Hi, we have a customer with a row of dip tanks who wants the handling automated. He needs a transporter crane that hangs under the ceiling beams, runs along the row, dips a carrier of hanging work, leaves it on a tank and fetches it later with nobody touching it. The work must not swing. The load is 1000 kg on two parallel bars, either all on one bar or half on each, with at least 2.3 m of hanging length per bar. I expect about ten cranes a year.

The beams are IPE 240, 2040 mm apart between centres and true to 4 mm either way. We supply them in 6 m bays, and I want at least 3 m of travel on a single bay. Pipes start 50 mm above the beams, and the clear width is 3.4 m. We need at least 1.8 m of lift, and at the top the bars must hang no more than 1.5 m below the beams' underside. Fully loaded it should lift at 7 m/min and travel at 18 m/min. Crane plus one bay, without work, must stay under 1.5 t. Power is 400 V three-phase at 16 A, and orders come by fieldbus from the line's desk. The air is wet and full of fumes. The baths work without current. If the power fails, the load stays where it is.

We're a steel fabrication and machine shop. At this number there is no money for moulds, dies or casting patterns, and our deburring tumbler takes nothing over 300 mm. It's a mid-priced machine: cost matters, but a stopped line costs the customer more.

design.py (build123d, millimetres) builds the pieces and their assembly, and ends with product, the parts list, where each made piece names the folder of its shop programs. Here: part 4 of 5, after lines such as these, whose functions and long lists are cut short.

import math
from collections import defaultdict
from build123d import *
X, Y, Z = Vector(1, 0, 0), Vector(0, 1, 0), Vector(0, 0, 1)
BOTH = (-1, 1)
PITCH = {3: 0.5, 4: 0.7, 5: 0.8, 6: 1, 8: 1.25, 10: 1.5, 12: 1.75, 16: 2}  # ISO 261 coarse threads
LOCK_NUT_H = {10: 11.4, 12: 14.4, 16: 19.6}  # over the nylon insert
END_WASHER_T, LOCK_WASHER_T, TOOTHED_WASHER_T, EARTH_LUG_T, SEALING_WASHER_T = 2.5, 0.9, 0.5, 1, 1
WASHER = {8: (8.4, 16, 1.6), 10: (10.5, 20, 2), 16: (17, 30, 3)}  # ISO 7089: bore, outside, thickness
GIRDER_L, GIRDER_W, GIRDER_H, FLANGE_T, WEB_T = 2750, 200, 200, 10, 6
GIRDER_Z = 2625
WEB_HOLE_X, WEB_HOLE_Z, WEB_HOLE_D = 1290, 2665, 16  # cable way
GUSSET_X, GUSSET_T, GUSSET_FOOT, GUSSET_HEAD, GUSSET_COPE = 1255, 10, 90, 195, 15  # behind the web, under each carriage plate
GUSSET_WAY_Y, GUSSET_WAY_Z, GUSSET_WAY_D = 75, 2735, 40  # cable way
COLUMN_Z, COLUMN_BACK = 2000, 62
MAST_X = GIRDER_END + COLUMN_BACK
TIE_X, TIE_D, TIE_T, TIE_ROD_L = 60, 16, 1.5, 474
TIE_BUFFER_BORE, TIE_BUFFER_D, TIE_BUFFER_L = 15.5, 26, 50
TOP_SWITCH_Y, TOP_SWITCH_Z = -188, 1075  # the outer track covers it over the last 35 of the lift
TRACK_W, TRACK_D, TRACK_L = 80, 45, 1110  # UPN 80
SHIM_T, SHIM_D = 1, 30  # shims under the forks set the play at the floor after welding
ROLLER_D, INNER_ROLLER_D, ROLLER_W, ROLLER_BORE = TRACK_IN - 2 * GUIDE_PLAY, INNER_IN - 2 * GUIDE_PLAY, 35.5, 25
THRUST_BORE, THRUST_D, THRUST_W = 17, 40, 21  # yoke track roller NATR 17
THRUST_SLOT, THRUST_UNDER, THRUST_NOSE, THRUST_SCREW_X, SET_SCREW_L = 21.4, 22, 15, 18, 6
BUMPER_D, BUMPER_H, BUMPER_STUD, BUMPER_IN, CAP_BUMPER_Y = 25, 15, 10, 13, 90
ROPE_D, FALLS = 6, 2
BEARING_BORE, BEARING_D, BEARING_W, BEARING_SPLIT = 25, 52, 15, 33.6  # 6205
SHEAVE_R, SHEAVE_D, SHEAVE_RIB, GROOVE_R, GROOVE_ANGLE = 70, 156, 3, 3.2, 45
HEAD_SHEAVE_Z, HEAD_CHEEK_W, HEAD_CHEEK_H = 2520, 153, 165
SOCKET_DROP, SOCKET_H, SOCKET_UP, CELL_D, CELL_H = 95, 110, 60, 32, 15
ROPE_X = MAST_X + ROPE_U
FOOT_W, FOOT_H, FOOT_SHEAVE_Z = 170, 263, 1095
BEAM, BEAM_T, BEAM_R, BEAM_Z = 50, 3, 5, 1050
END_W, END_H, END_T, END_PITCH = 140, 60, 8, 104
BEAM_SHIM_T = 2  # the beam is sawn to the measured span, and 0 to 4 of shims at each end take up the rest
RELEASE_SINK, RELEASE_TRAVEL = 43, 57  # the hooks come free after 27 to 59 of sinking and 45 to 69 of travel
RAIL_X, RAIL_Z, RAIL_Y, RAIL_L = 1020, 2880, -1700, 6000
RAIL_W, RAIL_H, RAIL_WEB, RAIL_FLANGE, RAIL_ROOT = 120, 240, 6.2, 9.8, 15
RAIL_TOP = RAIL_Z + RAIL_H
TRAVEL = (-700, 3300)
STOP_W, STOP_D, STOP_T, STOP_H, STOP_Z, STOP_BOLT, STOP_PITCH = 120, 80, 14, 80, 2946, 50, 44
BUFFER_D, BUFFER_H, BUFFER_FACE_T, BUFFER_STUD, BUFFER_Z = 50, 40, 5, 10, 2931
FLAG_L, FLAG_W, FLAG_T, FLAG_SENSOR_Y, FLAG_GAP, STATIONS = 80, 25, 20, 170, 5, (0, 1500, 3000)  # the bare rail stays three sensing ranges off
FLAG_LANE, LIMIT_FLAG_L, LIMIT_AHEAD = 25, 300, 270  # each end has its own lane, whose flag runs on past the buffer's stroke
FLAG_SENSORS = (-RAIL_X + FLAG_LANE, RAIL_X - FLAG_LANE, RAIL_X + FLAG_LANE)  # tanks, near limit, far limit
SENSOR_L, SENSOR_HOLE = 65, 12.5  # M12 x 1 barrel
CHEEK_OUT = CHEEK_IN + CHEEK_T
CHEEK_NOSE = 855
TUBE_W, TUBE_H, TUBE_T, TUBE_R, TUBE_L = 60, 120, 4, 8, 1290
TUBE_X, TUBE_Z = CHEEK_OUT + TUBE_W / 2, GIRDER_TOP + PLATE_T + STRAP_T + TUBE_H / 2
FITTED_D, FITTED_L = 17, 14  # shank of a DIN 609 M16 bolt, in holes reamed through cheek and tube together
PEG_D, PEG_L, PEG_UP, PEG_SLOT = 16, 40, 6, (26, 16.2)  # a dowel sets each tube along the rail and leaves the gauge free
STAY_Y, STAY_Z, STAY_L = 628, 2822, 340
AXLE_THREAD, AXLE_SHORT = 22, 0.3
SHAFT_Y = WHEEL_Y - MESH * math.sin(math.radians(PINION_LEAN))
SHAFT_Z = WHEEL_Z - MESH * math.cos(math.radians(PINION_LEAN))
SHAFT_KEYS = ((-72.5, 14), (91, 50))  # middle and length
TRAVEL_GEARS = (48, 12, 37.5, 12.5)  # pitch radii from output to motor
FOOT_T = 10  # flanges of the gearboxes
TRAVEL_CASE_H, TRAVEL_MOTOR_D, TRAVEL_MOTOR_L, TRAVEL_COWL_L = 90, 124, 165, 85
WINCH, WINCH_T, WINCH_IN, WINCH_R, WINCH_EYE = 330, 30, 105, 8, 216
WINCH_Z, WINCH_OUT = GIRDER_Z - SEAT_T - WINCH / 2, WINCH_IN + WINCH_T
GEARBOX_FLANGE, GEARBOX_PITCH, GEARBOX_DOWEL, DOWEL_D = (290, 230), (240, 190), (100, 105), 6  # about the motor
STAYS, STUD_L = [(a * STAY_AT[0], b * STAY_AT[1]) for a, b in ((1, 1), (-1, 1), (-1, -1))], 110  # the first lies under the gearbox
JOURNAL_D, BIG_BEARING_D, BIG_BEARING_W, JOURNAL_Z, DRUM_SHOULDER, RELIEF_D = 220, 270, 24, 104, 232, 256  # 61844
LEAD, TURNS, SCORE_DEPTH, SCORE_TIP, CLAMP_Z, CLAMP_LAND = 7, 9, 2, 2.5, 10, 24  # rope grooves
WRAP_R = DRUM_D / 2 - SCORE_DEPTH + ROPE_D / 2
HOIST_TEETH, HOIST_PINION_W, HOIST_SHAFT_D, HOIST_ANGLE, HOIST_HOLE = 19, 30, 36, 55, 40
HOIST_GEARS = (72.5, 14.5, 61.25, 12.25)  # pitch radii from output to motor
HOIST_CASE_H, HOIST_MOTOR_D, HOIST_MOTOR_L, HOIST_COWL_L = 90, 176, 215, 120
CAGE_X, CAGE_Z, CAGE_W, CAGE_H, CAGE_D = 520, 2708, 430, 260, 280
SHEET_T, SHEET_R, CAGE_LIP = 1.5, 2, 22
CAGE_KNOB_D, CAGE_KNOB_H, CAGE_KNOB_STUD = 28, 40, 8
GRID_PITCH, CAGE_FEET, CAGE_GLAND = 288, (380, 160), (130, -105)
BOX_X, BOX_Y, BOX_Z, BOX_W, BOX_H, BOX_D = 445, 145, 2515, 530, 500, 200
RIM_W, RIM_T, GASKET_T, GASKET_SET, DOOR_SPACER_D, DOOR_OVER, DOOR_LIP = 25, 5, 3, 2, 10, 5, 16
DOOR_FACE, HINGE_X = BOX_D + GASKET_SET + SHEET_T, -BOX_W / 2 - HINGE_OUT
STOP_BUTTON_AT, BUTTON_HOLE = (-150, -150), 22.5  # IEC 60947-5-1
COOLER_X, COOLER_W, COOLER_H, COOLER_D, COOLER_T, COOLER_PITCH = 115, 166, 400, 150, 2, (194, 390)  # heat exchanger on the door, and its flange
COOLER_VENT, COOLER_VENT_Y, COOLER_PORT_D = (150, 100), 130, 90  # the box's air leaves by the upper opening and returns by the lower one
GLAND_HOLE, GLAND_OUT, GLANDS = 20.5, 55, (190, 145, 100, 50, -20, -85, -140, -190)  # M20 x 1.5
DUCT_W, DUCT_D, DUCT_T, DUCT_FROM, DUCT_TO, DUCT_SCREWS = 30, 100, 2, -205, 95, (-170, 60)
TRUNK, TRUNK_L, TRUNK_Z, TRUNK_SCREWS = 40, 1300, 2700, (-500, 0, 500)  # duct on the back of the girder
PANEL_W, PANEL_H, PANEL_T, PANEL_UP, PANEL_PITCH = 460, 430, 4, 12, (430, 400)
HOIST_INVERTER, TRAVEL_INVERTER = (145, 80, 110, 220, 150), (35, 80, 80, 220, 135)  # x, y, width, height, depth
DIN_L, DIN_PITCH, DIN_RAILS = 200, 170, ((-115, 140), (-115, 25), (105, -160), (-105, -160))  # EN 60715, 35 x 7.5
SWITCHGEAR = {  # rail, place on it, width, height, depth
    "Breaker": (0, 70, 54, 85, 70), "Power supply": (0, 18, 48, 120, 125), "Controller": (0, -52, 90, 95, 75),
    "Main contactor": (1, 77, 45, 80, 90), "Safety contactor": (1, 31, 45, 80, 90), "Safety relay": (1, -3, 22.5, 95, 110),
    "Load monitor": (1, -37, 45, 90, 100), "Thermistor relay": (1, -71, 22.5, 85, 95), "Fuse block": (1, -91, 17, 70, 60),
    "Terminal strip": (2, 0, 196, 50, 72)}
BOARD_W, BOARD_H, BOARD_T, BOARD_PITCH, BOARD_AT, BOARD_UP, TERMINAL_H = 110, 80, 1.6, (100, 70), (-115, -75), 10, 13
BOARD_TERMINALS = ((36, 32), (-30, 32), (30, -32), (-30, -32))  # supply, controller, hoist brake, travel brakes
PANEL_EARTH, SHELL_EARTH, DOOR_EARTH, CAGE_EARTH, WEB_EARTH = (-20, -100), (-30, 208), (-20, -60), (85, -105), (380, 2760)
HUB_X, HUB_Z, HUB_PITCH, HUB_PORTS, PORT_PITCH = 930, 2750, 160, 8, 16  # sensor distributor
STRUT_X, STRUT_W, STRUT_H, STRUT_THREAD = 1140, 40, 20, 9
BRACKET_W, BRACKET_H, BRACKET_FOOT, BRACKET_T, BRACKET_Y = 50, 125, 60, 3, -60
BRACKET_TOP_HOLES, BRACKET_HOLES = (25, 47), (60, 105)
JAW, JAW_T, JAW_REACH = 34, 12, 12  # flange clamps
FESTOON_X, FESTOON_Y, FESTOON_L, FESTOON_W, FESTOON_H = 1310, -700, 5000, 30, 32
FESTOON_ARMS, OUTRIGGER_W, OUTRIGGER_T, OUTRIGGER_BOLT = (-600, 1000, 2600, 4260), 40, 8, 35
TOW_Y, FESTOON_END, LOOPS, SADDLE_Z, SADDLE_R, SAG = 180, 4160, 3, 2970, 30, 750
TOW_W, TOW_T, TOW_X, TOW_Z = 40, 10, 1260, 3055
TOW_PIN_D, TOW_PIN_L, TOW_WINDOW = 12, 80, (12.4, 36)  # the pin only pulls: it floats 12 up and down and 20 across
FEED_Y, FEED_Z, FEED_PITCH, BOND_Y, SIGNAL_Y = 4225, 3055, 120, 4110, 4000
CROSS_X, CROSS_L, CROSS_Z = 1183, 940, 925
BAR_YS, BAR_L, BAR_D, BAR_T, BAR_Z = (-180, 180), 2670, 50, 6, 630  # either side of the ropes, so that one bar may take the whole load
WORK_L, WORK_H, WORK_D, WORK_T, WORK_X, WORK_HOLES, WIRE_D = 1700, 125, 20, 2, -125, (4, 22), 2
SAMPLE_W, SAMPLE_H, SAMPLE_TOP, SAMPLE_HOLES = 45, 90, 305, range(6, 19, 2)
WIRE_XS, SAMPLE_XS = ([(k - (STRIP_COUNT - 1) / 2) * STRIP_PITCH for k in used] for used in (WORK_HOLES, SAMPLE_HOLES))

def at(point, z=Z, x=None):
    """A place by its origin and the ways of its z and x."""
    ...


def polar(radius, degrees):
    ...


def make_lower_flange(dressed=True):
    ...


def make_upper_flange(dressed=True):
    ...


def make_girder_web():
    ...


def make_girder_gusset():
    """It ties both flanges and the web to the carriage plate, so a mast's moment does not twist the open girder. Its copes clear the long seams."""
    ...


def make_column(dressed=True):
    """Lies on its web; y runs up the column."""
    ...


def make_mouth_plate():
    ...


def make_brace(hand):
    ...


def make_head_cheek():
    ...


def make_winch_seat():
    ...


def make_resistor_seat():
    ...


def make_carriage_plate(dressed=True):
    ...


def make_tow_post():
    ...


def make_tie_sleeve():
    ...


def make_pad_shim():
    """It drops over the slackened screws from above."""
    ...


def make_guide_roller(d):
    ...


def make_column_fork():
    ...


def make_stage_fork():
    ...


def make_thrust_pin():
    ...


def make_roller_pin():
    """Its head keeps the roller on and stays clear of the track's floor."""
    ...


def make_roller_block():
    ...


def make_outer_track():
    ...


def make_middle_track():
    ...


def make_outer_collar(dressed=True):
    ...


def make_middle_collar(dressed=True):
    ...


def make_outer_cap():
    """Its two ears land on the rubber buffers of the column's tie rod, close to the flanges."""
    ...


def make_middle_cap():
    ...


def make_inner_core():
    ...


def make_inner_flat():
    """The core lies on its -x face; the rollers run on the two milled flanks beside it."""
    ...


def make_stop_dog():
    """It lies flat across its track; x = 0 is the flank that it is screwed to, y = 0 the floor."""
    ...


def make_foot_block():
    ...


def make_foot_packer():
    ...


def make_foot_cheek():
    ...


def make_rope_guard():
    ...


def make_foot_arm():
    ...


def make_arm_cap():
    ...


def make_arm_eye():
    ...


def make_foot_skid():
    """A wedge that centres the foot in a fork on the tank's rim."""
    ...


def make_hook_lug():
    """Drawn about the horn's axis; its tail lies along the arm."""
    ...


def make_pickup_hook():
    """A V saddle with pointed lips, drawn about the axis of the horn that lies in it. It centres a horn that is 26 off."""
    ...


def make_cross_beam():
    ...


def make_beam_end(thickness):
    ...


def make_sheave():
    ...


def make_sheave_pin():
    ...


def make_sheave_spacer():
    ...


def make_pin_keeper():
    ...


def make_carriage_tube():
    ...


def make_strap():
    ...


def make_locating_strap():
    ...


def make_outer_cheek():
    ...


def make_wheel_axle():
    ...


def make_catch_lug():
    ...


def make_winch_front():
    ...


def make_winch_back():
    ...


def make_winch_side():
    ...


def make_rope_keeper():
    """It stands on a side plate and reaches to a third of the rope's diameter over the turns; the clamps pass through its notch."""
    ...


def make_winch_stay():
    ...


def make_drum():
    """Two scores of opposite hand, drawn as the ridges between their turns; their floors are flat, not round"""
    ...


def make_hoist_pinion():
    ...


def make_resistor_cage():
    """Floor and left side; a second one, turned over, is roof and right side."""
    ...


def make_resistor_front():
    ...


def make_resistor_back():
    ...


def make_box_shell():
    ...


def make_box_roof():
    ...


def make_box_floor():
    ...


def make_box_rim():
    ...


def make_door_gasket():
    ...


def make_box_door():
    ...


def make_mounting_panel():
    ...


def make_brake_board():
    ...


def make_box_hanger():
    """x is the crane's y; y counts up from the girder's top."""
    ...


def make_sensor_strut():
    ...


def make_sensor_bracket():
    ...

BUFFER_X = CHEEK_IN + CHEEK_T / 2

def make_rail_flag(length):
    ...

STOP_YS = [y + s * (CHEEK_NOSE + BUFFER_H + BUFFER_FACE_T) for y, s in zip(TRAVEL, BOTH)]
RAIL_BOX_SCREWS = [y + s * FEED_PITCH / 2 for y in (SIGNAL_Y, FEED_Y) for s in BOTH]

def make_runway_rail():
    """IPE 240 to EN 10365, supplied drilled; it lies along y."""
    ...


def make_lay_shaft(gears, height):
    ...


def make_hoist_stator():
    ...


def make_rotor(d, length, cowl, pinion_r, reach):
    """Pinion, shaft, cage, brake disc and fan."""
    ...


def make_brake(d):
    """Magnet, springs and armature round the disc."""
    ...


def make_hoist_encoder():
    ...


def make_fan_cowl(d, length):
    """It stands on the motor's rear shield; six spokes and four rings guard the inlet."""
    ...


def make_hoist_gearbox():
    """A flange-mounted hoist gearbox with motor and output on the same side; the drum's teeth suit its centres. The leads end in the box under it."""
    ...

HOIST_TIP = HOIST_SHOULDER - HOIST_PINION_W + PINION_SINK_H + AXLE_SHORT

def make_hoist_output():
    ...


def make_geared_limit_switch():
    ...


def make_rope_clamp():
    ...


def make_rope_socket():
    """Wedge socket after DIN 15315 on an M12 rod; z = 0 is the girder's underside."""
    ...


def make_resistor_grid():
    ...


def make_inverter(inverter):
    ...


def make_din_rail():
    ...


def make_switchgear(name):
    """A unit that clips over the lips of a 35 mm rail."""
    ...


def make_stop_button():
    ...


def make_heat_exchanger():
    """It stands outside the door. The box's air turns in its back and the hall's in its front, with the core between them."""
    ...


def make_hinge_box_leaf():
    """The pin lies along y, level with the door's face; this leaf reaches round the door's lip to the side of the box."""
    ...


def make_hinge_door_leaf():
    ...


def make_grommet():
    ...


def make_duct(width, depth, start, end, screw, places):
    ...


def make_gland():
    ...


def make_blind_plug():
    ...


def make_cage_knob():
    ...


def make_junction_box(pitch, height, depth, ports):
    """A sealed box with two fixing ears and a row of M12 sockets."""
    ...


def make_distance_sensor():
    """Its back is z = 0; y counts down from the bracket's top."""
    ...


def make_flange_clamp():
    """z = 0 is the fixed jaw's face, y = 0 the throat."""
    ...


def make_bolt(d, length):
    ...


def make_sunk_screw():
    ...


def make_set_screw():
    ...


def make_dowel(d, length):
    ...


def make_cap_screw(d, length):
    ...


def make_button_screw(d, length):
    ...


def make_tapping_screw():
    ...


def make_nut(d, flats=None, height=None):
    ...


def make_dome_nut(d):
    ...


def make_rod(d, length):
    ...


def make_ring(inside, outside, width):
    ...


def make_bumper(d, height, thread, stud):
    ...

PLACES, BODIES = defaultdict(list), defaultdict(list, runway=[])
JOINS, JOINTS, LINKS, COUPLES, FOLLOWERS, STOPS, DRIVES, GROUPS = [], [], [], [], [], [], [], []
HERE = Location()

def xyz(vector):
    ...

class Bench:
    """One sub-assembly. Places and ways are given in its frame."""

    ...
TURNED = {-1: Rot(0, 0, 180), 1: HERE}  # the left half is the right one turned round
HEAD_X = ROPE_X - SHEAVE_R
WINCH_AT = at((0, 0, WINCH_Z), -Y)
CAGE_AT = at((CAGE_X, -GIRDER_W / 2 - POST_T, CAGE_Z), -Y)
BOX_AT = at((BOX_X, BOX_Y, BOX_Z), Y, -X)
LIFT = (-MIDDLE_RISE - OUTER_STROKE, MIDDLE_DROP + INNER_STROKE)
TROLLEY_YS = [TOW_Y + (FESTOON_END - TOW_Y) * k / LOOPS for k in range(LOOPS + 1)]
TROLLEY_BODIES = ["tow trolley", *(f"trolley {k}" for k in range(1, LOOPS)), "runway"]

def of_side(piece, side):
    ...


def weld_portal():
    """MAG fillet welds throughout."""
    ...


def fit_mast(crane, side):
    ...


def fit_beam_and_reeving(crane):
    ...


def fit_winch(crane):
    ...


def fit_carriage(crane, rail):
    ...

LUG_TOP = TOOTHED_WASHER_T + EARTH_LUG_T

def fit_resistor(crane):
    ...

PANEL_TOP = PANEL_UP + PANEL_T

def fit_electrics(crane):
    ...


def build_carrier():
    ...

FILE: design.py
def erect():
    site = Bench("site", "runway")
    site.slide("travel", "bridge", (0, 0, RAIL_Z), Y, TRAVEL, lifts_off=True)  # its weight keeps the wheels on the flanges
    rails = site.row("Runway rail", [Pos(s * RAIL_X, 0, RAIL_Z) for s in BOTH])
    flags = site.on(Pos(0, FLAG_SENSOR_Y, RAIL_Z - FLAG_T / 2))
    flags.row("Rail flag", [Pos(FLAG_SENSORS[0], y) for y in STATIONS], -Z, weld=rails[0])
    flags.row("Limit flag", [Pos(x, y + end * (LIMIT_FLAG_L / 2 - LIMIT_AHEAD)) for end, x, y in zip(BOTH, FLAG_SENSORS[1:], TRAVEL)], -Z, weld=rails[1])

    crane = Bench("crane", "bridge")
    crane.slide("lift", "beam", (0, 0, BEAM_Z), -Z, LIFT)
    crane.take(weld_portal())
    for s in BOTH:
        fit_mast(crane, s)
    fit_beam_and_reeving(crane)
    fit_winch(crane)
    fit_electrics(crane)
    fit_resistor(crane)
    for s in BOTH:
        # each 0.37 kW at 1400 rpm through 12 x 44/24, on 100 mm wheels: 1 kN at 20 m/min
        DRIVES.append({"joint": "travel", "by": fit_carriage(crane, s), "rated": 1000, "peak": 1800, "speed": 333, "brake": True})
    site.take(crane, -Y, CHEEK_NOSE - RAIL_Y + 100)

    for s in BOTH:
        for end, y, reach in zip(BOTH, STOP_YS, TRAVEL):
            stop = site.on(Pos(s * RAIL_X, y, STOP_Z))
            for v in BOTH:
                stop.put("End stop", at((v * RAIL_WEB / 2, 0, 0), Z * (v * end), X * v), X * v)
            for piece, v in (("Bolt M12x50", -1), ("Lock nut M12", 1)):
                stop.screws(piece, [(v * (RAIL_WEB / 2 + STOP_T), end * STOP_BOLT, k * STOP_PITCH / 2) for k in BOTH], X * v, 150)
            for v in BOTH:  # a steel face spreads the cheek's edge over the whole rubber
                place = at((v * BUFFER_X, 0, BUFFER_Z - STOP_Z), Y * -end)
                buffer = [stop.copy("Buffer", place), stop.copy("Buffer face", place * Pos(0, 0, BUFFER_H))]
                stop.step(buffer, Y * -end, 40)
                if s == v == -1:
                    STOPS.append({"joint": "travel", "at": reach, "between": [of_side("Outer cheek", end), buffer[1]]})
    site.row("Festoon arm", [Pos(RAIL_X, y, RAIL_TOP + OUTRIGGER_T / 2) for y in FESTOON_ARMS])
    site.screws("Cap screw M8x20", [(RAIL_X + s * OUTRIGGER_BOLT, y, RAIL_TOP + OUTRIGGER_T) for y in FESTOON_ARMS for s in BOTH], Z)
    festoon = site.on(Pos(FESTOON_X, 0, RAIL_TOP))
    track = festoon.put("Festoon track", HERE, Y, FESTOON_L)
    festoon.screws("Button screw M6x12", [(0, y, -2) for y in FESTOON_ARMS], -Z, 60)
    for k, (y, body) in enumerate(zip(TROLLEY_YS, TROLLEY_BODIES)):
        piece = {"tow trolley": "Tow trolley", "runway": "Cable end clamp"}.get(body, "Cable trolley")
        copy = festoon.put(piece, Pos(0, y, 0), Y, FESTOON_Y + FESTOON_L - y + 60, body=body)
        share = 1 - k / LOOPS
        if share:
            festoon.slide(body, body, (0, y, -20), Y, [share * reach for reach in TRAVEL])
        if piece == "Cable trolley":
            COUPLES.append({"follows": body, "drive": "travel", "ratio": share, "cable": True})
    JOINS.append([copy, track, "clamp"])
    site.put("Tow pin", at((TOW_X - TOW_T / 2, TOW_Y, TOW_Z), X), -X, TOW_PIN_L + 5, body="bridge", press="Tow post-1")
    LINKS.append({"between": ["tow trolley", "bridge"], "type": "slot", "at": [FESTOON_X, TOW_Y, TOW_Z], "axis": xyz(X), "along": xyz(Z)})
    for piece, y in (("Signal box", SIGNAL_Y), ("Feed box", FEED_Y)):
        site.put(piece, at((RAIL_X + RAIL_WEB / 2, y, FEED_Z), X), X)
    site.screws("Button screw M5x10", [(RAIL_X + RAIL_WEB / 2 + 4, y, FEED_Z) for y in RAIL_BOX_SCREWS], X, 80)

    # The crane sets the carrier down on a tank, sinks on until its hooks are under the horns, travels clear and rises
    site.on(body="beam").slide("pickup", "carrier", (0, 0, CROSS_Z), Z, (0, RELEASE_SINK), lifts_off=True)
    STOPS.append({"joint": "pickup", "at": 0, "between": ["Lifting horn-1", "Pickup hook-1"]})
    load = site.on(body="rack")
    load.take(build_carrier(), [Z * RELEASE_SINK, Y * -RELEASE_TRAVEL, Z * -300])
    load.row("Work plate", [at((x, BAR_YS[0], SAMPLE_TOP), -Y) for x in SAMPLE_XS], -Y)
    load.put("Work piece", at((WORK_X, BAR_YS[1] - WORK_T / 2, WORK_H / 2), -X, Z), Y)
    for number, (piece, xs) in enumerate((("Short hanging wire", SAMPLE_XS), ("Hanging wire", WIRE_XS))):
        wires = load.row(piece, [Pos(x, BAR_YS[number], 0) for x in xs], tie=f"Hole strip-{number + 1}")
        load.steps[-1] = {"put": wires, "in_place": "tied"}
    return GROUPS + site.steps


# ---------------------------------------------------------------- ropes and cables

def spot(body, point, way):
    return [body, xyz(point), xyz(Vector(way).normalized())]


def rope(side):
    """From its clamps round the drum, over the head sheave, under the foot sheave and up to the socket."""
    winch, half = Bench("", "", WINCH_AT), Bench("", "", TURNED[side])
    rise = HEAD_SHEAVE_Z - WINCH_Z
    slope = math.degrees(math.atan2(rise, HEAD_X) + math.asin((SHEAVE_R - side * WRAP_R) / math.hypot(rise, HEAD_X)))
    wound = (HOIST_ANGLE - side * (90 + slope) - 180) % 360 + 4.5 * 360
    through = []
    for turned in [*range(-300, int(wound) - 20, 60), wound]:
        z = CLAMP_Z - side * max(CLAMP_LAND / 2 + LEAD * turned / 360, CLAMP_LAND / 2 - 4)
        angle = HOIST_ANGLE - turned
        through.append(spot("bridge" if turned == wound else "drum", winch.point((*polar(WRAP_R, angle), z)), winch.way((*polar(1, angle - 90), 0))))
    for angle in (90 + slope, 45, 0):
        (a, b), (c, d) = polar(SHEAVE_R, angle), polar(1, angle - 90)
        through.append(spot("bridge", half.point((HEAD_X + a, SHEAVE_R, HEAD_SHEAVE_Z + b)), half.way((c, 0, d))))
    for angle in range(0, -181, -45):
        (a, b), (c, d) = polar(SHEAVE_R, angle), polar(1, angle - 90)
        through.append(spot("beam", half.point((ROPE_X, a, FOOT_SHEAVE_Z + b)), half.way((0, c, d))))
    through.append(spot("bridge", half.point((ROPE_X, -SHEAVE_R, GIRDER_Z - SOCKET_DROP - SOCKET_H + 30)), Z))
    return {"d": ROPE_D, "finish": "stainless steel", "through": through}


def run(d, points, body="bridge"):
    """Straight runs between the points, with round corners."""
    points = [Vector(p) for p in points]
    through = [spot(body, points[0], points[1] - points[0])]
    for a, b, c in zip(points, points[1:], points[2:]):
        lead = min(5 * d, 0.48 * (b - a).length, 0.48 * (c - b).length)
        through += [spot(body, b - (b - a).normalized() * lead, b - a), spot(body, b + (c - b).normalized() * lead, c - b)]
    return through + [spot(body, points[-1], points[-1] - points[-2])]


def cable(d, finish, *stretches):
    return {"d": d, "finish": finish, "through": [point for stretch in stretches for point in stretch]}


BLACK, GREY, TEAL, EARTH = "black rubber", "#d9d4cc plastic", "#3f9a9a plastic", "#9bbf30 plastic"
BOX_FLOOR, DUCT_X = BOX_Z - BOX_H / 2, BOX_X + (BOX_W + DUCT_W) / 2


def drip_loop(gland, to, depth):
    """From a terminal out through its gland, and round to a point from which the cable rises."""
    start, to = Vector(BOX_X - GLANDS[gland], BOX_Y + GLAND_OUT, BOX_FLOOR), Vector(to)
    terminal = BOX_H / 2 + DIN_RAILS[2][1] - SWITCHGEAR["Terminal strip"][3] / 2
    low = Vector((start.X + to.X) / 2, (start.Y + to.Y) / 2, BOX_FLOOR - depth)
    return [spot("bridge", start + Z * terminal, -Z), spot("bridge", start - Z * 30, -Z), spot("bridge", low, (to.X - start.X, to.Y - start.Y, 0))]


def ducted(gland, lane, d, finish, top, onward, *more):
    foot = (DUCT_X, BOX_Y + 15 + 14 * lane, BOX_FLOOR)
    return cable(d, finish, drip_loop(gland, foot, 230 - 18 * gland), run(d, [foot, (*foot[:2], top), *onward]), *more)


def festoon_loops(x, d, port):
    r, through = SADDLE_R + d / 2, []
    for k, (y, body) in enumerate(zip(TROLLEY_YS, TROLLEY_BODIES)):
        for angle in (150, 90, 30):
            (a, b), (c, e) = polar(r, angle), polar(1, angle - 90)
            through.append(spot(body, (x, y + a, SADDLE_Z + b), (0, c, e)))
        if k < LOOPS:
            through.append(spot(body, (x, (y + TROLLEY_YS[k + 1]) / 2, SADDLE_Z - SAG), Y))
    inlet = (RAIL_X + RAIL_WEB / 2 + 58, port, FEED_Z)
    y, low = FEED_Y + (x - FESTOON_X), SADDLE_Z - 90
    way_on = [(x - 140, y, SADDLE_Z - 20), (x - 140, y, FEED_Z), (x - 140, port, FEED_Z), inlet]
    tail = run(d, way_on, body="runway") if port < BOND_Y else [spot("runway", (x - 140, port, SADDLE_Z + 20), Z), spot("runway", inlet, -X)]
    return [*through, spot("runway", (x - 70, y, low), -X), *tail]


def field_cables():
    motor_z = SHAFT_Z + sum(TRAVEL_GEARS) + TRAVEL_MOTOR_D / 2 + 18
    motor_x, tube_x, tube_z = RAIL_X - CHEEK_OUT - TRAVEL_CASE_H - 80, RAIL_X - TUBE_X, TUBE_Z + TUBE_H / 2 + 8
    to_motor = lambda s: [(s * tube_x, 290, tube_z), (s * tube_x, 480, tube_z), (s * motor_x, 600, motor_z), (s * motor_x, SHAFT_Y - 40, motor_z)]
    gland_x, gland_z = CAGE_X + CAGE_GLAND[0], CAGE_Z + CAGE_GLAND[1]
    cables = [cable(d, finish, drip_loop(k, (x, 200, 0), 80 + 20 * k), run(d, [(x, 200, BOX_FLOOR - 30), (x, 200, WINCH_Z - 152)]))
              for k, (x, d, finish) in enumerate(((95, 11, BLACK), (55, 7, GREY)))]
    for gland, lane, d, finish, x, z, port in ((2, 5, 10, BLACK, FESTOON_X + 15, 2660, FEED_Y), (3, 4, 7, TEAL, FESTOON_X - 15, 2675, SIGNAL_Y + PORT_PITCH / 2)):
        y = TOW_Y - SADDLE_R - d / 2
        cables.append(ducted(gland, lane, d, finish, z, [(DUCT_X + 110, y, z), (x, y, z), (x, y, SADDLE_Z - 10)], festoon_loops(x, d, port)))
    cables += [
        ducted(4, 3, 9, GREY, tube_z, to_motor(1)),
        ducted(5, 2, 9, GREY, TRUNK_Z, [(DUCT_X, 20, TRUNK_Z), (-DUCT_X, 20, TRUNK_Z), (-DUCT_X, 200, TRUNK_Z), (-DUCT_X, 200, tube_z), *to_motor(-1)]),
        ducted(6, 1, 7, GREY, HUB_Z + 20, [(DUCT_X, 20, HUB_Z + 20), (HUB_X - HUB_PITCH / 2 + 10, 20, HUB_Z + 20)]),
        ducted(7, 0, 8, GREY, 2680, [(DUCT_X + 80, 125, 2680), (DUCT_X + 80, 125, gland_z), (gland_x, 0, gland_z), (gland_x, -205, gland_z), (gland_x, -240, CAGE_Z - 70)])]

    under_flag = RAIL_Z - FLAG_T - FLAG_GAP - SENSOR_L
    switch_x, switch_z, cell_z = MAST_X - TRACK_W / 2 - FLAG_GAP - SENSOR_L, COLUMN_Z + TOP_SWITCH_Z, GIRDER_Z + FLANGE_T + CELL_H / 2
    cell_lane, switch_lane = (GUSSET_WAY_Z + s * GUSSET_WAY_D / 8 for s in BOTH)
    past_gusset = lambda s, z: [(s * x, GUSSET_WAY_Y, z) for x in (2 * GUSSET_X - WEB_HOLE_X, WEB_HOLE_X)]
    to_switch = lambda s: [*past_gusset(s, switch_lane),
                           *[(s * WEB_HOLE_X, y, z) for y, z in ((120, switch_lane), (120, 2845), (s * TOP_SWITCH_Y, 2845), (s * TOP_SWITCH_Y, switch_z))],
                           (s * switch_x, s * TOP_SWITCH_Y, switch_z)]
    to_flag = lambda k, y, z: [(FLAG_SENSORS[k], y, z), (FLAG_SENSORS[k], FLAG_SENSOR_Y, z), (FLAG_SENSORS[k], FLAG_SENSOR_Y, under_flag)]
    ports, upper, lower = [HUB_X + PORT_PITCH * (k - (HUB_PORTS - 1) / 2) for k in range(HUB_PORTS)], TRUNK_Z + 12, TRUNK_Z - 12
    leads = [
        (upper, [(ports[0], 30, upper), (-800, 30, upper), (-900, 75, 2800), *to_switch(-1)]),
        (upper, [(ports[1], 12, upper), *to_flag(0, 12, upper)]),
        (lower, [(ports[2], 30, lower), (-1150, 30, lower), *past_gusset(-1, cell_lane), (-WEB_HOLE_X, SHEAVE_R, cell_z), (CELL_D / 2 - ROPE_X, SHEAVE_R, cell_z)]),
        (2655, [(1070, 75, 2655), (1070, 120, 2655), (1070, 120, 2550), (1070, -20, 2550), (STRUT_X - BRACKET_W / 2, -20, 2550)]),
        (WEB_HOLE_Z, [(1060, 50, WEB_HOLE_Z), *past_gusset(1, cell_lane), (WEB_HOLE_X, GUSSET_WAY_Y, WEB_HOLE_Z), (WEB_HOLE_X, -SHEAVE_R, WEB_HOLE_Z),
                      (ROPE_X - CELL_D / 2, -SHEAVE_R, cell_z)]),
        (2690, to_flag(2, 75, 2690)),
        (2705, to_flag(1, 75, 2705)),
        (2800, to_switch(1))]
    for x, (z, onward) in zip(ports, leads):
        cables.append(cable(4, BLACK, run(4, [(x, WEB_T / 2 + 33, HUB_Z), (x, 75, HUB_Z), (x, 75, z), *onward])))
    return cables


def feed_wires():
    """The hall's supply comes down to the isolator, and the cable from the line's control desk to the signal box; an earth wire bonds the rail."""
    web = RAIL_X + RAIL_WEB / 2
    from_above = lambda y: [spot("runway", (web + 110, y, RAIL_TOP + OUTRIGGER_T), -Z), spot("runway", (web + 58, y, FEED_Z), -X)]
    return [cable(10, BLACK, from_above(FEED_Y - PORT_PITCH)), cable(7, TEAL, from_above(SIGNAL_Y - PORT_PITCH / 2)),
            cable(4, EARTH, run(4, [(web + 58, FEED_Y + PORT_PITCH, FEED_Z), (web + 80, FEED_Y + PORT_PITCH, FEED_Z), (web + 80, FEED_Y + PORT_PITCH, FEED_Z - 30),
                                    (web + 80, BOND_Y + 6.5, FEED_Z - 30), (web + 80, BOND_Y + 6.5, FEED_Z), (web + 1, BOND_Y + 6.5, FEED_Z)], "runway"))]


def earth_wires():
    """From the earth terminals to panel, box and door, from the box to the girder, and from the resistor's cable to its housing."""
    box, cage = Bench("", "", BOX_AT), Bench("", "", CAGE_AT)
    _, _, _, height, depth = SWITCHGEAR["Terminal strip"]
    y, z, inside = DIN_RAILS[2][1] + 0.38 * height, PANEL_TOP + depth - 18, SHEET_T + LUG_TOP
    lug = lambda stud, level: (stud[0] + 6, stud[1], level)
    routes = [(box, [(x, y, z), (x, y, top), lug(stud, top), lug(stud, end)]) for x, stud, top, end in (
        (20, PANEL_EARTH, 105, PANEL_TOP + LUG_TOP), (-10, SHELL_EARTH, 185, inside), (10, DOOR_EARTH, 160, BOX_D + GASKET_SET - LUG_TOP))]
    on_web = (BOX_X - WEB_EARTH[0], WEB_EARTH[1] - BOX_Z)
    routes.append((box, [lug(SHELL_EARTH, -EARTH_LUG_T), lug(SHELL_EARTH, -70), lug(on_web, -70), lug(on_web, WEB_T / 2 + LUG_TOP - BOX_Y)]))
    core = (CAGE_GLAND[0] - 4, CAGE_GLAND[1])
    routes.append((cage, [(*core, 8), (*core, 35), lug(CAGE_EARTH, 35), lug(CAGE_EARTH, inside)]))
    return [cable(3, EARTH, run(3, [frame.point(p) for p in points])) for frame, points in routes]


def panel_wires():
    """Looms between the units in the box, each from terminal row to terminal row."""
    panel = Bench("", "", BOX_AT * Pos(0, 0, PANEL_TOP))

    def unit(name, row, along=0):
        rail, x, _, height, depth = SWITCHGEAR[name]
        return DIN_RAILS[rail][0] + x + along, DIN_RAILS[rail][1] + row * 0.38 * height, depth - 18

    strip = lambda x: (x, *unit("Terminal strip", 1)[1:])
    drive = lambda inverter, along: (inverter[0] + along, inverter[1] - inverter[3] / 2 + 28, inverter[4] - 30)
    board = [(BOARD_AT[0] + x, BOARD_AT[1] + y, BOARD_UP - PANEL_T + BOARD_T + TERMINAL_H) for x, y in BOARD_TERMINALS]
    door = DOOR_FACE - PANEL_TOP
    button = (*STOP_BUTTON_AT, door - 45)
    power = [(strip(100), unit("Breaker", -1, 20), 172), (unit("Breaker", -1), unit("Main contactor", 1), 110),
             (unit("Main contactor", -1), unit("Safety contactor", -1), 110), (unit("Breaker", 1), unit("Power supply", 1), 145),
             (unit("Safety contactor", 1), drive(TRAVEL_INVERTER, -25), 165), (drive(TRAVEL_INVERTER, -18), drive(HOIST_INVERTER, -35), 158),
             (drive(HOIST_INVERTER, 35), strip(190), 158), (drive(HOIST_INVERTER, -15), strip(-190), 165),
             (drive(TRAVEL_INVERTER, 10), strip(-20), 158), (drive(TRAVEL_INVERTER, 0), strip(-85), 158)]
    control = [(unit("Power supply", -1), unit("Fuse block", 1), 145), (unit("Fuse block", 1, 5), unit("Controller", -1, 20), 105),
               (unit("Fuse block", -1, 6), unit("Safety relay", 1, -5), 140), (unit("Fuse block", -1, -6), strip(-150), 80),
               (unit("Thermistor relay", -1), strip(-75), 105), (unit("Thermistor relay", 1), unit("Controller", -1, -22), 95),
               (unit("Safety relay", 1, 9), strip(-180), 128), (drive(HOIST_INVERTER, 22), (board[1][0] + 5, *board[1][1:]), 166),
               (unit("Safety relay", -1, 9), board[0], 135), (unit("Safety relay", -1, -9), strip(60), 142),
               (unit("Controller", -1, -35), board[1], 135), (unit("Controller", -1, 35), unit("Safety relay", 1), 125),
               (unit("Safety relay", -1), unit("Safety contactor", -1, -10), 120), (unit("Safety relay", 1, 5), unit("Main contactor", 1, -10), 120),
               (unit("Controller", -1, -10), unit("Load monitor", 1), 120), (unit("Load monitor", -1), strip(-140), 115),
               (unit("Controller", -1, 5), strip(50), 150), (unit("Controller", 1), drive(TRAVEL_INVERTER, 22), 175),
               (drive(TRAVEL_INVERTER, 28), drive(HOIST_INVERTER, -25), 150), (drive(HOIST_INVERTER, 10), strip(145), 150),
               (board[2], strip(180), 95), (board[3], strip(-30), 90)]
    looms = [(d, finish, a, b, top) for d, finish, group in ((5, BLACK, power), (3, "#2446a8 plastic", control)) for a, b, top in group]
    for s in BOTH:
        looms.append((3, "#c0281e plastic", unit("Safety relay", -1, s * 6), (button[0] + s * 5, *button[1:]), 118))
        looms.append((2, BLACK, unit("Fuse block", -1, s * 2), (COOLER_X - 38 + s * 3, 43 - COOLER_VENT_Y, door), 170))
    return [cable(d, finish, run(d, [panel.point(p) for p in (a, (*a[:2], top), (*b[:2], top), b)])) for d, finish, a, b, top in looms]


# ---------------------------------------------------------------- materials, finishes and bought parts

YELLOW, BLUE, BEIGE, SILVER, PALE = "#f7b500 paint", "#1d2a5c paint", "#e9dfc4 paint", "#c6c8c8 paint", "#e6e5de paint"
S235, S355, V4A, ALLOY = "mild steel S235", "structural steel S355", "stainless steel 316", "aluminium 6061-T6"
MADE = [
    (S355, YELLOW, "Lower flange, Upper flange, Girder web, Girder gusset, Carriage plate, Carriage tube, Outer cheek, Inner cheek, Drive cheek, Wheel axle, Column, "
                   "Outer track, Middle track, Outer cap, Middle cap, Outer collar, Middle collar, Inner core, Inner flat, Foot arm, Hook lug, Pickup hook"),
    (S235, YELLOW, "Mouth plate, Left brace, Right brace, Head cheek, Winch seat, Resistor seat, Tow post, Strap, Locating strap, Catch lug, Roller block, "
                   "Stop dog, Foot block, Foot packer, Foot cheek, Rope guard, Arm cap, Arm eye, Foot skid, Cross beam, Beam end, Pin keeper"),
    (S235, BLUE, "End stop, Rail flag, Limit flag"),
    (S235, "zinc steel", "Box hanger, Sensor strut, Festoon arm, Winch stay, Sheave spacer, Wheel spacer"),
    (S235, BEIGE, "Box rim"),
    ("steel DC01", BEIGE, "Box shell, Box roof, Box floor, Box door"),
    ("galvanised steel DX51D", "zinc steel", "Resistor cage, Resistor front, Resistor back, Mounting panel, Sensor bracket"),
    ("steel C45", "zinc steel", "Sheave pin, Thrust pin, Cross shaft, Drum"),
    ("alloy steel 42CrMo4", "blackened steel", "Wheel, Floating wheel"),
    ("case-hardening steel 16MnCr5", "blackened steel", "Travel pinion, Hoist pinion"),
    ("phosphor bronze", "bronze", "Roller pin"),
    ("acetal (POM)", "black plastic", "Guide roller, Inner roller, Sheave, Rope keeper"),
    (V4A, "stainless steel", "Tie sleeve, Pad shim, Beam shim"),
    (V4A, PALE, "Long tube, Tube tongue, Cross tube, Cross cap, Corner rest, Corner cap, Carrier comb, Carrier end, Lifting horn, "
                "Tube saddle, Hanger rail, Rail upright, Rack stop"),
    (ALLOY, "aluminium", "Column fork, Stage fork, Winch front, Winch back, Winch side, Flight bar, Hole strip, Bar tab, Bar ear"),
    ("copper", "copper", "Copper hanger"),
    ("brass C360", "brass", "Brass hanger"),
    ("foam", "black rubber", "Door gasket"),
    ("FR4", "green plastic", "Brake board")]
BOLTS = [(6, 12), (8, 10), (8, 20), (8, 25), (10, 20), (10, 25), (10, 35), (10, 40), (12, 50), (12, 220)]
CAP_SCREWS = [(8, 20), (8, 25), (10, 45), (10, 50)]
BUTTON_SCREWS = [(3, 6), (4, 8), (5, 8), (5, 10), (6, 12), (6, 20)]
# Loaded screws in tapped metal, dome nuts and the lower nuts of the rope sockets are set with threadlocker.
# Socket screws, dome nuts and the bolts that hang over the baths are A4-70; the rest are 8.8 and zinc-plated.
STAINLESS = ("Cap screw", "Button screw", "Dome nut", "Bolt M6x12", "Bolt M8x20", "Bolt M10x40", "Lock nut M10", "Washer M8", "Washer M10")
HOIST_UNIT = "flange-mounted helical hoist gearbox 25:1 with splined output, two-pole 3 kW 400 V motor, 20 Nm 24 V brake, encoder and geared limit switch"
# The soft travel brakes stop the loaded crane at 0.55 m/s2, which the lowered masts bear.
TRAVEL_UNIT = "offset gearbox 12:1 with 0.37 kW 400 V motor, thermistors and 1.2 Nm 24 V brake"
BUFFER_UNIT = "rubber crane buffer 50 x 45 with bonded steel face and M10 stud"


def thread(male, d, start, end, pitch=None):
    return {"male": male, "d": d, "pitch": pitch or PITCH[d], "from": xyz(start), "to": xyz(end)}


def bought(name, material, finish, grams=None, *threads, **more):
    return {"bought": name, "material": material, "finish": finish, **({"grams": grams} if grams else {}), **({"threads": list(threads)} if threads else {}), **more}


def pieces():
    made = {name: {"folder": name.lower().replace(" ", "_"), "material": material, "finish": finish} for material, finish, names in MADE for name in names.split(", ")}
    for track in ("Outer track", "Middle track"):
        made[track]["inside"] = "blackened steel"
    screws = {f"{kind} M{d}x{length}": f"{standard} M{d}x{length}" for kind, standard, sizes in (
        ("Bolt", "ISO4017", BOLTS), ("Cap screw", "ISO4762", CAP_SCREWS), ("Button screw", "ISO7380", BUTTON_SCREWS)) for d, length in sizes}
    nuts = {f"{kind} M{d}": f"{standard} M{d}" for kind, standard, sizes in (
        ("Nut", "ISO4032", (4, 8, 12)), ("Lock nut", "ISO7040", LOCK_NUT_H), ("Dome nut", "DIN1587", (10, 12)), ("Washer", "ISO7089", WASHER)) for d in sizes}
    return {
        **made,
        **{name: bought(size, V4A, "stainless steel") if name.startswith(STAINLESS) else {"bought": size} for name, size in {**screws, **nuts}.items()},
        "Sealing washer": {"bought": "NYLON M5"},
        "Bolt M16x40": bought("fitted bolt DIN 609 M16 x 40, 8.8", "bolt steel 23MnB4", "zinc steel", None, thread(True, 16, Z * -FITTED_L, Z * -40)),
        "Button screw M6x16 with thread lock": bought("ISO7380 M6x16", V4A, "stainless steel"),  # pre-coated to DIN 267-27, for the thin inner flats
        "Sunk screw M10x50": {"bought": "ISO10642 M10x50"},
        "Set screw": {"bought": f"ISO4026 M5x{SET_SCREW_L}"},
        "Tow pin": {"bought": f"ISO2338 {TOW_PIN_D}x{TOW_PIN_L}"},
        "Tube dowel": {"bought": f"ISO2338 {PEG_D}x{PEG_L}"},
        "Gearbox dowel": {"bought": f"ISO2338 {DOWEL_D}x{WINCH_T + FOOT_T}"},
        "Stay stud": {"bought": f"ROD M10x{STUD_L}"},
        "Sensor nut": {"bought": "ISO4035 M12x1"},
        "Tapping screw": {"bought": "TAPPING 4.2x9.5"},
        "Tie rod": {"bought": f"ROD M12x{TIE_ROD_L}"},
        "Gauge rod": {"bought": f"ROD M12x{STAY_L}"},
        "Grid rod": {"bought": f"ROD M8x{CAGE_D}"},
        "Standoff M3": {"bought": f"STANDOFF M3x{BOARD_UP}"},
        "Standoff M4": {"bought": f"STANDOFF M4x{PANEL_UP}"},
        "Bearing inner ring": {"bought": "BEARING 6205"},
        "Bearing outer ring": {"bought": "BEARING 6205"},
        "Drum bearing inner ring": bought("sealed ball bearing 61844, 220 x 270 x 24", "bearing steel 100Cr6", "steel", 1200),
        "Drum bearing outer ring": bought("sealed ball bearing 61844, 220 x 270 x 24", "bearing steel 100Cr6", "steel", 1800),
        "End washer": bought("large washer ISO 7093 10.5 x 30 x 2.5", S235, "zinc steel"),
        "Lock washer": bought("toothed lock washer DIN 6798 A 10.5", "spring steel", "zinc steel"),
        "Roller shim": bought("peelable shim washer 10.5 x 30 x 1", "stainless steel 304", "stainless steel"),
        "Door spacer": bought("spacer ring 5.3 x 10 x 2", "stainless steel 304", "stainless steel"),
        **{f"Key 6x{length}": bought(f"parallel key DIN 6885 A 6 x 6 x {length}", "steel C45", "steel") for _, length in SHAFT_KEYS},
        "Shaft bush": bought("flanged sintered bronze bush 20 x 24 x 10", "sintered bronze", "bronze"),
        "Thrust roller": bought("sealed yoke track roller NATR 17, 17 x 40 x 21", "bearing steel 100Cr6", "steel", 145),
        "Tie buffer": bought("rubber buffer sleeve 26 x 50 for 16 tube", "rubber", "grey rubber"),
        "Bumper": bought("rubber bumper 25 x 15 with M6 stud", "rubber", BLACK, 18, thread(True, 6, Z * 0, Z * -BUMPER_STUD)),
        "Buffer": bought(BUFFER_UNIT, "rubber", BLACK, 130, thread(True, 10, Z * 0, Z * -BUFFER_STUD)),
        "Buffer face": bought(BUFFER_UNIT, S235, "zinc steel"),
        "Contact screw": bought("stainless disc knob screw M12", V4A, "stainless steel", None, thread(True, 12, Z * 0, Z * 70)),
        "Runway rail": bought("rolled beam IPE 240 x 6000, drilled and tapped", S355, BLUE, None,
                              *[thread(False, 8, (s * OUTRIGGER_BOLT, y, RAIL_H), (s * OUTRIGGER_BOLT, y, RAIL_H - RAIL_FLANGE)) for y in FESTOON_ARMS for s in BOTH],
                              *[thread(False, 5, *[(k * RAIL_WEB / 2, y, FEED_Z - RAIL_Z) for k in BOTH]) for y in RAIL_BOX_SCREWS],
                              thread(False, 4, *[(k * RAIL_WEB / 2, BOND_Y, FEED_Z - RAIL_Z) for k in BOTH])),
        "Rope clamp": bought("drum clamp plate for two 6 mm ropes", S235, "zinc steel"),
        "Rope socket": bought("wedge socket DIN 15315 for 6 mm rope, with M12 rod", S355, "blackened steel", 600, thread(True, 12, Z * -SOCKET_UP, Z * SOCKET_UP)),
        "Load cell": bought("ring load cell 10 kN", "stainless steel 304", "stainless steel", 70),
        **{f"Hoist {part}": bought(HOIST_UNIT, material, finish, grams) for part, material, finish, grams in (
            ("gearbox", "aluminium A356", SILVER, 7500), ("lay shaft", "steel C45", "steel", 1900), ("stator", "aluminium A356", SILVER, 11000),
            ("rotor", "steel C45", "steel", 5500), ("brake", S235, "blackened steel", 3500), ("encoder", ALLOY, "aluminium", 250), ("cowl", "steel DC01", SILVER, 700))},
        "Hoist output": bought(HOIST_UNIT, "steel C45", "steel", 3800, thread(False, 10, Z * HOIST_TIP, Z * (HOIST_TIP + AXLE_THREAD))),
        "Geared limit switch": bought(HOIST_UNIT, "PA6-GF30", "dark grey plastic", 450),
        **{f"Travel {part}": bought(TRAVEL_UNIT, material, finish, grams) for part, material, finish, grams in (
            ("gearbox", "aluminium A356", "black paint", 2600), ("output", "steel C45", "steel", 1800), ("lay shaft", "steel C45", "steel", 850),
            ("stator", "aluminium A356", "black paint", 4400), ("rotor", "steel C45", "steel", 1900), ("brake", S235, "blackened steel", 1100),
            ("cowl", "steel DC01", "black paint", 300))},
        "Resistor grid": bought("steel grid braking resistor 100 ohm 2 kW with thermal switch", "stainless steel 304", "stainless steel", 4500),
        "Hoist inverter": bought("frequency inverter 400 V 3 kW 7.2 A with brake chopper and encoder input", "PC-ABS V0", "dark grey plastic", 2400),
        "Travel inverter": bought("frequency inverter 400 V 1.1 kW 3.4 A", "PC-ABS V0", "dark grey plastic", 1500),
        **{name: bought(text + " for DIN rail", "PA6 V0", finish, grams) for name, text, finish, grams in (
            ("Breaker", "three-pole circuit breaker 400 V 16 A", "white plastic", 380), ("Power supply", "power supply 400 V to 24 V 10 A", "grey plastic", 900),
            ("Controller", "compact PLC 24 V with fieldbus", "dark grey plastic", 420), ("Main contactor", "contactor 400 V 18 A with 24 V coil", "grey plastic", 480),
            ("Safety contactor", "contactor 400 V 18 A with 24 V coil and mirror contact", "grey plastic", 490),
            ("Safety relay", "two-channel safety relay 24 V with three 6 A contacts", "yellow plastic", 200), ("Load monitor", "overload and slack-rope monitor 24 V", "grey plastic", 250),
            ("Thermistor relay", "PTC thermistor relay 24 V with two inputs", "grey plastic", 150), ("Fuse block", "electronic fuse 24 V with four ways, 1 to 4 A", "grey plastic", 110),
            ("Terminal strip", "row of terminals 2.5 mm2 24 A", "light grey plastic", 450))},
        "DIN rail": bought("top-hat rail EN 60715 35 x 7.5 x 200", "galvanised steel DX51D", "zinc steel"),
        "Earth lug": bought("ring terminal M4 for the earth wire", "copper", "copper"),
        "Toothed washer": bought("toothed lock washer DIN 6798 A 4.3", "spring steel", "zinc steel"),
        "Heat exchanger": bought("closed air-to-air heat exchanger 24 V 20 W, 15 W/K, with coated core, IP54", "stainless steel 304", "stainless steel", 6000),
        "Grommet": bought("rubber grommet for a 16 mm hole in 6 mm plate", "rubber EPDM", BLACK),
        **{f"Hinge {leaf} leaf": bought("screw-on enclosure corner hinge, 40 wide", "zinc", "black paint") for leaf in ("box", "door")},
        "Cage knob": bought("knob 28 x 40 with thread-forming M4 stud", "bakelite", "black plastic", None, thread(True, 4, Z * 0, Z * -CAGE_KNOB_STUD, -PITCH[4])),
        "Blind plug": bought("blind plug M20 x 1.5", "PA6", "dark grey plastic", None, thread(True, 20, Z * 0, Z * -9, 1.5)),
        "Stop button": bought("emergency stop button 22 mm, two break contacts 24 V", "PA6 V0", "#c0281e plastic", 80, thread(True, 22, Z * 0, Z * -12, 1)),
        "Button nut": bought("ring nut M22 x 1", "PA6", "black plastic", None, thread(False, 22, Z * 0, Z * 6, 1)),
        "Cable duct": bought("cable duct 30 x 100", "PVC", "white plastic"),
        "Girder duct": bought("cable duct 40 x 40", "PVC", "light grey plastic"),
        "Gland": bought("cable gland M20 x 1.5", "PA6", GREY, None, thread(True, 20, Z * 0, Z * -9, 1.5)),
        "Gland nut": bought("gland lock nut M20 x 1.5", "PA6", GREY, None, thread(False, 20, Z * 0, Z * 6, 1.5)),
        "Sensor hub": bought("M12 sensor distributor 24 V, IP67", "PBT-GF30", "black plastic", 250),
        "Feed box": bought("lockable mains isolator 400 V 16 A with supply terminals, IP65", "PC V0", "grey plastic", 450),
        "Signal box": bought("terminal box 24 V for fieldbus and two stop channels, IP65", "PC V0", "grey plastic", 250),
        "Distance sensor": bought("laser distance sensor 24 V, 50 m", "aluminium A380", "#e0200f paint", 500,
                                  *[thread(False, 5, (s * BRACKET_W / 4, y, 0), (s * BRACKET_W / 4, y, 10)) for y in BRACKET_HOLES for s in BOTH]),
        "Proximity switch": bought("inductive proximity sensor M12 x 1, 24 V, 8 mm", "brass C360", "chrome", 30, thread(True, 12, Z * 0, Z * -SENSOR_L, 1)),
        "Flange clamp": bought("malleable iron flange clamp M10", "ductile iron", "zinc steel", None, thread(False, 10, (0, JAW_REACH, JAW), (0, JAW_REACH, JAW + JAW_T))),
        "Festoon track": bought("festoon C-track 30 x 32 x 5000", "galvanised steel DX51D", "zinc steel"),
        "Cable trolley": bought("festoon cable trolley", S235, "dark grey paint", 300),
        "Tow trolley": bought("festoon towing trolley with a window for the tow pin", S235, "dark grey paint", 450),
        "Cable end clamp": bought("festoon end clamp", S235, "dark grey paint", 250),
        "Work piece": bought("aluminium channel 125 x 20 x 1700", "aluminium 6063-T6", "aluminium", prop=True),
        "Work plate": bought("aluminium plate 45 x 90 x 2", "aluminium 5052-H32", "aluminium", prop=True),
        "Short hanging wire": bought("soft aluminium racking wire 2 x 370", "aluminium 1050-H14", "aluminium", flexible=True),
        "Hanging wire": bought("soft aluminium racking wire 2 x 590", "aluminium 1050-H14", "aluminium", flexible=True)}


if __name__ == "__main__":
    order = erect()

    def copies(name, piece):
        return [place * piece for place in PLACES[name]]

    assembly = Compound(children=[
        *copies("Runway rail", make_runway_rail()),  # Runway rail
        *copies("Rail flag", make_rail_flag(FLAG_L)),  # Rail flag
        *copies("Limit flag", make_rail_flag(LIMIT_FLAG_L)),  # Limit flag
        *copies("Lower flange", make_lower_flange()),  # Lower flange
        *copies("Girder web", make_girder_web()),  # Girder web
        *copies("Upper flange", make_upper_flange()),  # Upper flange
        *copies("Girder gusset", make_girder_gusset()),  # Girder gusset
        *copies("Column", make_column()),  # Column
        *copies("Mouth plate", make_mouth_plate()),  # Mouth plate
        *copies("Head cheek", make_head_cheek()),  # Head cheek
        *copies("Rope guard", make_rope_guard()),  # Rope guard
        *copies("Left brace", make_brace(-1)),  # Left brace
        *copies("Right brace", make_brace(1)),  # Right brace
        *copies("Winch seat", make_winch_seat()),  # Winch seat
        *copies("Carriage plate", make_carriage_plate()),  # Carriage plate
        *copies("Resistor seat", make_resistor_seat()),  # Resistor seat
        *copies("Tow post", make_tow_post()),  # Tow post
        *copies("Pad shim", make_pad_shim()),  # Pad shim
        *copies("Column fork", make_column_fork()),  # Column fork
        *copies("Stage fork", make_stage_fork()),  # Stage fork
        *copies("Thrust roller", make_ring(THRUST_BORE, THRUST_D, THRUST_W)),  # Thrust roller
        *copies("Thrust pin", make_thrust_pin()),  # Thrust pin
        *copies("Set screw", make_set_screw()),  # Set screw
        *copies("Button screw M6x20", make_button_screw(6, 20)),  # Button screw M6x20
        *copies("Button screw M6x16 with thread lock", make_button_screw(6, 16)),  # Button screw M6x16 with thread lock
        *copies("Guide roller", make_guide_roller(ROLLER_D)),  # Guide roller
        *copies("Inner roller", make_guide_roller(INNER_ROLLER_D)),  # Inner roller
        *copies("Roller pin", make_roller_pin()),  # Roller pin
        *copies("Roller shim", make_ring(10.5, SHIM_D, SHIM_T)),  # Roller shim
        *copies("Cap screw M10x45", make_cap_screw(10, 45)),  # Cap screw M10x45
        *copies("Dome nut M10", make_dome_nut(10)),  # Dome nut M10
        *copies("Proximity switch", make_rod(12, SENSOR_L)),  # Proximity switch
        *copies("Sensor nut", make_nut(12, 18, 6)),  # Sensor nut
        *copies("Outer collar", make_outer_collar()),  # Outer collar
        *copies("Outer track", make_outer_track()),  # Outer track
        *copies("Roller block", make_roller_block()),  # Roller block
        *copies("Outer cap", make_outer_cap()),  # Outer cap
        *copies("Bumper", make_bumper(BUMPER_D, BUMPER_H, 6, BUMPER_STUD)),  # Bumper
        *copies("Middle collar", make_middle_collar()),  # Middle collar
        *copies("Middle track", make_middle_track()),  # Middle track
        *copies("Middle cap", make_middle_cap()),  # Middle cap
        *copies("Inner core", make_inner_core()),  # Inner core
        *copies("Inner flat", make_inner_flat()),  # Inner flat
        *copies("Foot block", make_foot_block()),  # Foot block
        *copies("Foot packer", make_foot_packer()),  # Foot packer
        *copies("Foot cheek", make_foot_cheek()),  # Foot cheek
        *copies("Foot arm", make_foot_arm()),  # Foot arm
        *copies("Arm cap", make_arm_cap()),  # Arm cap
        *copies("Arm eye", make_arm_eye()),  # Arm eye
        *copies("Foot skid", make_foot_skid()),  # Foot skid
        *copies("Hook lug", make_hook_lug()),  # Hook lug
        *copies("Pickup hook", make_pickup_hook()),  # Pickup hook
        *copies("Stop dog", make_stop_dog()),  # Stop dog
        *copies("Button screw M6x12", make_button_screw(6, 12)),  # Button screw M6x12
        *copies("Tie sleeve", make_tie_sleeve()),  # Tie sleeve
        *copies("Tie buffer", make_ring(TIE_BUFFER_BORE, TIE_BUFFER_D, TIE_BUFFER_L)),  # Tie buffer
        *copies("Tie rod", make_rod(12, TIE_ROD_L)),  # Tie rod
        *copies("Dome nut M12", make_dome_nut(12)),  # Dome nut M12
        *copies("Cross beam", make_cross_beam()),  # Cross beam
        *copies("Beam end", make_beam_end(END_T)),  # Beam end
        *copies("Beam shim", make_beam_end(BEAM_SHIM_T)),  # Beam shim
        *copies("Washer M8", make_ring(*WASHER[8])),  # Washer M8
        *copies("Bolt M8x20", make_bolt(8, 20)),  # Bolt M8x20
        *copies("Sheave", make_sheave()),  # Sheave
        *copies("Bearing outer ring", make_ring(BEARING_SPLIT + 0.1, BEARING_D, BEARING_W)),  # Bearing outer ring
        *copies("Bearing inner ring", make_ring(BEARING_BORE, BEARING_SPLIT, BEARING_W)),  # Bearing inner ring
        *copies("Sheave spacer", make_sheave_spacer()),  # Sheave spacer
        *copies("Sheave pin", make_sheave_pin()),  # Sheave pin
        *copies("Pin keeper", make_pin_keeper()),  # Pin keeper
        *copies("Bolt M6x12", make_bolt(6, 12)),  # Bolt M6x12
        *copies("Rope socket", make_rope_socket()),  # Rope socket
        *copies("Nut M12", make_nut(12)),  # Nut M12
        *copies("Load cell", make_ring(12.5, CELL_D, CELL_H)),  # Load cell
        *copies("Bolt M10x25", make_bolt(10, 25)),  # Bolt M10x25
        *copies("Winch back", make_winch_back()),  # Winch back
        *copies("Drum", make_drum()),  # Drum
        *copies("Drum bearing outer ring", make_ring(245.1, BIG_BEARING_D, BIG_BEARING_W)),  # Drum bearing outer ring
        *copies("Drum bearing inner ring", make_ring(JOURNAL_D, 245, BIG_BEARING_W)),  # Drum bearing inner ring
        *copies("Rope clamp", make_rope_clamp()),  # Rope clamp
        *copies("Bolt M8x25", make_bolt(8, 25)),  # Bolt M8x25
        *copies("Winch stay", make_winch_stay()),  # Winch stay
        *copies("Winch front", make_winch_front()),  # Winch front
        *copies("Cap screw M10x50", make_cap_screw(10, 50)),  # Cap screw M10x50
        *copies("Stay stud", make_rod(10, STUD_L)),  # Stay stud
        *copies("Sunk screw M10x50", make_sunk_screw()),  # Sunk screw M10x50
        *copies("Gearbox dowel", make_dowel(DOWEL_D, WINCH_T + FOOT_T)),  # Gearbox dowel
        *copies("Hoist gearbox", make_hoist_gearbox()),  # Hoist gearbox
        *copies("Hoist output", make_hoist_output()),  # Hoist output
        *copies("Hoist lay shaft", make_lay_shaft(HOIST_GEARS, HOIST_CASE_H)),  # Hoist lay shaft
        *copies("Hoist stator", make_hoist_stator()),  # Hoist stator
        *copies("Hoist rotor", make_rotor(HOIST_MOTOR_D, HOIST_MOTOR_L, HOIST_COWL_L, HOIST_GEARS[3], 68)),  # Hoist rotor
        *copies("Hoist brake", make_brake(HOIST_MOTOR_D)),  # Hoist brake
        *copies("Hoist cowl", make_fan_cowl(HOIST_MOTOR_D, HOIST_COWL_L)),  # Hoist cowl
        *copies("Hoist encoder", make_hoist_encoder()),  # Hoist encoder
        *copies("Geared limit switch", make_geared_limit_switch()),  # Geared limit switch
        *copies("Hoist pinion", make_hoist_pinion()),  # Hoist pinion
        *copies("End washer", make_ring(10.5, 30, END_WASHER_T)),  # End washer
        *copies("Lock washer", make_ring(10.5, 18, LOCK_WASHER_T)),  # Lock washer
        *copies("Bolt M10x20", make_bolt(10, 20)),  # Bolt M10x20
        *copies("Winch side", make_winch_side()),  # Winch side
        *copies("Rope keeper", make_rope_keeper()),  # Rope keeper
        *copies("Cap screw M8x20", make_cap_screw(8, 20)),  # Cap screw M8x20
        *copies("Bolt M12x50", make_bolt(12, 50)),  # Bolt M12x50
        *copies("Girder duct", make_duct(TRUNK, TRUNK, -TRUNK_L / 2, TRUNK_L / 2, 5, TRUNK_SCREWS)),  # Girder duct
        *copies("Button screw M5x8", make_button_screw(5, 8)),  # Button screw M5x8
        *copies("Toothed washer", make_ring(4.3, 8, TOOTHED_WASHER_T)),  # Toothed washer
        *copies("Earth lug", make_ring(4.3, 14, EARTH_LUG_T)),  # Earth lug
        *copies("Button screw M4x8", make_button_screw(4, 8)),  # Button screw M4x8
        *copies("Box hanger", make_box_hanger()),  # Box hanger
        *copies("Flange clamp", make_flange_clamp()),  # Flange clamp
        *copies("Bolt M10x35", make_bolt(10, 35)),  # Bolt M10x35
        *copies("Grommet", make_grommet()),  # Grommet
        *copies("Sensor hub", make_junction_box(HUB_PITCH, 60, 25, HUB_PORTS)),  # Sensor hub
        *copies("Button screw M5x10", make_button_screw(5, 10)),  # Button screw M5x10
        *copies("Sensor strut", make_sensor_strut()),  # Sensor strut
        *copies("Sensor bracket", make_sensor_bracket()),  # Sensor bracket
        *copies("Distance sensor", make_distance_sensor()),  # Distance sensor
        *copies("Box shell", make_box_shell()),  # Box shell
        *copies("Box roof", make_box_roof()),  # Box roof
        *copies("Box floor", make_box_floor()),  # Box floor
        *copies("Box rim", make_box_rim()),  # Box rim
        *copies("Standoff M4", make_ring(4, 7.1, PANEL_UP)),  # Standoff M4
        *copies("Gland", make_gland()),  # Gland
        *copies("Gland nut", make_nut(20, 26, 6)),  # Gland nut
        *copies("Blind plug", make_blind_plug()),  # Blind plug
        *copies("Nut M4", make_nut(4)),  # Nut M4
        *copies("Cable duct", make_duct(DUCT_W, DUCT_D, DUCT_FROM, DUCT_TO, 4, DUCT_SCREWS)),  # Cable duct
        *copies("Tapping screw", make_tapping_screw()),  # Tapping screw
        *copies("Bolt M8x10", make_bolt(8, 10)),  # Bolt M8x10
        *copies("Mounting panel", make_mounting_panel()),  # Mounting panel
        *copies("Standoff M3", make_ring(3, 4.2, BOARD_UP)),  # Standoff M3
        *copies("Brake board", make_brake_board()),  # Brake board
        *copies("Button screw M3x6", make_button_screw(3, 6)),  # Button screw M3x6
        *copies("DIN rail", make_din_rail()),  # DIN rail
        *copies("Hoist inverter", make_inverter(HOIST_INVERTER)),  # Hoist inverter
        *copies("Travel inverter", make_inverter(TRAVEL_INVERTER)),  # Travel inverter
        *copies("Breaker", make_switchgear("Breaker")),  # Breaker
        *copies("Power supply", make_switchgear("Power supply")),  # Power supply
        *copies("Controller", make_switchgear("Controller")),  # Controller
        *copies("Main contactor", make_switchgear("Main contactor")),  # Main contactor
        *copies("Safety contactor", make_switchgear("Safety contactor")),  # Safety contactor
        *copies("Safety relay", make_switchgear("Safety relay")),  # Safety relay
        *copies("Load monitor", make_switchgear("Load monitor")),  # Load monitor
        *copies("Thermistor relay", make_switchgear("Thermistor relay")),  # Thermistor relay
        *copies("Fuse block", make_switchgear("Fuse block")),  # Fuse block
        *copies("Terminal strip", make_switchgear("Terminal strip")),  # Terminal strip
        *copies("Box door", make_box_door()),  # Box door
        *copies("Stop button", make_stop_button()),  # Stop button
        *copies("Button nut", make_nut(22, 28, 6)),  # Button nut
        *copies("Heat exchanger", make_heat_exchanger()),  # Heat exchanger
        *copies("Door gasket", make_door_gasket()),  # Door gasket
        *copies("Door spacer", make_ring(5.3, DOOR_SPACER_D, GASKET_SET)),  # Door spacer
        *copies("Sealing washer", make_ring(5.3, 10, SEALING_WASHER_T)),  # Sealing washer
        *copies("Hinge box leaf", make_hinge_box_leaf()),  # Hinge box leaf
        *copies("Hinge door leaf", make_hinge_door_leaf()),  # Hinge door leaf
        *copies("Resistor back", make_resistor_back()),  # Resistor back
        *copies("Resistor grid", make_resistor_grid()),  # Resistor grid
        *copies("Grid rod", make_rod(8, CAGE_D)),  # Grid rod
        *copies("Nut M8", make_nut(8)),  # Nut M8
        *copies("Resistor front", make_resistor_front()),  # Resistor front
        *copies("Resistor cage", make_resistor_cage()),  # Resistor cage
        *copies("Cage knob", make_cage_knob()),  # Cage knob
        *copies("Strap", make_strap()),  # Strap
        *copies("Locating strap", make_locating_strap()),  # Locating strap
        *copies("Tube dowel", make_dowel(PEG_D, PEG_L)),  # Tube dowel
        *copies("Carriage tube", make_carriage_tube()),  # Carriage tube
        *copies("Outer cheek", make_outer_cheek()),  # Outer cheek
        *copies("Wheel axle", make_wheel_axle()),  # Wheel axle
        *copies("Catch lug", make_catch_lug()),  # Catch lug
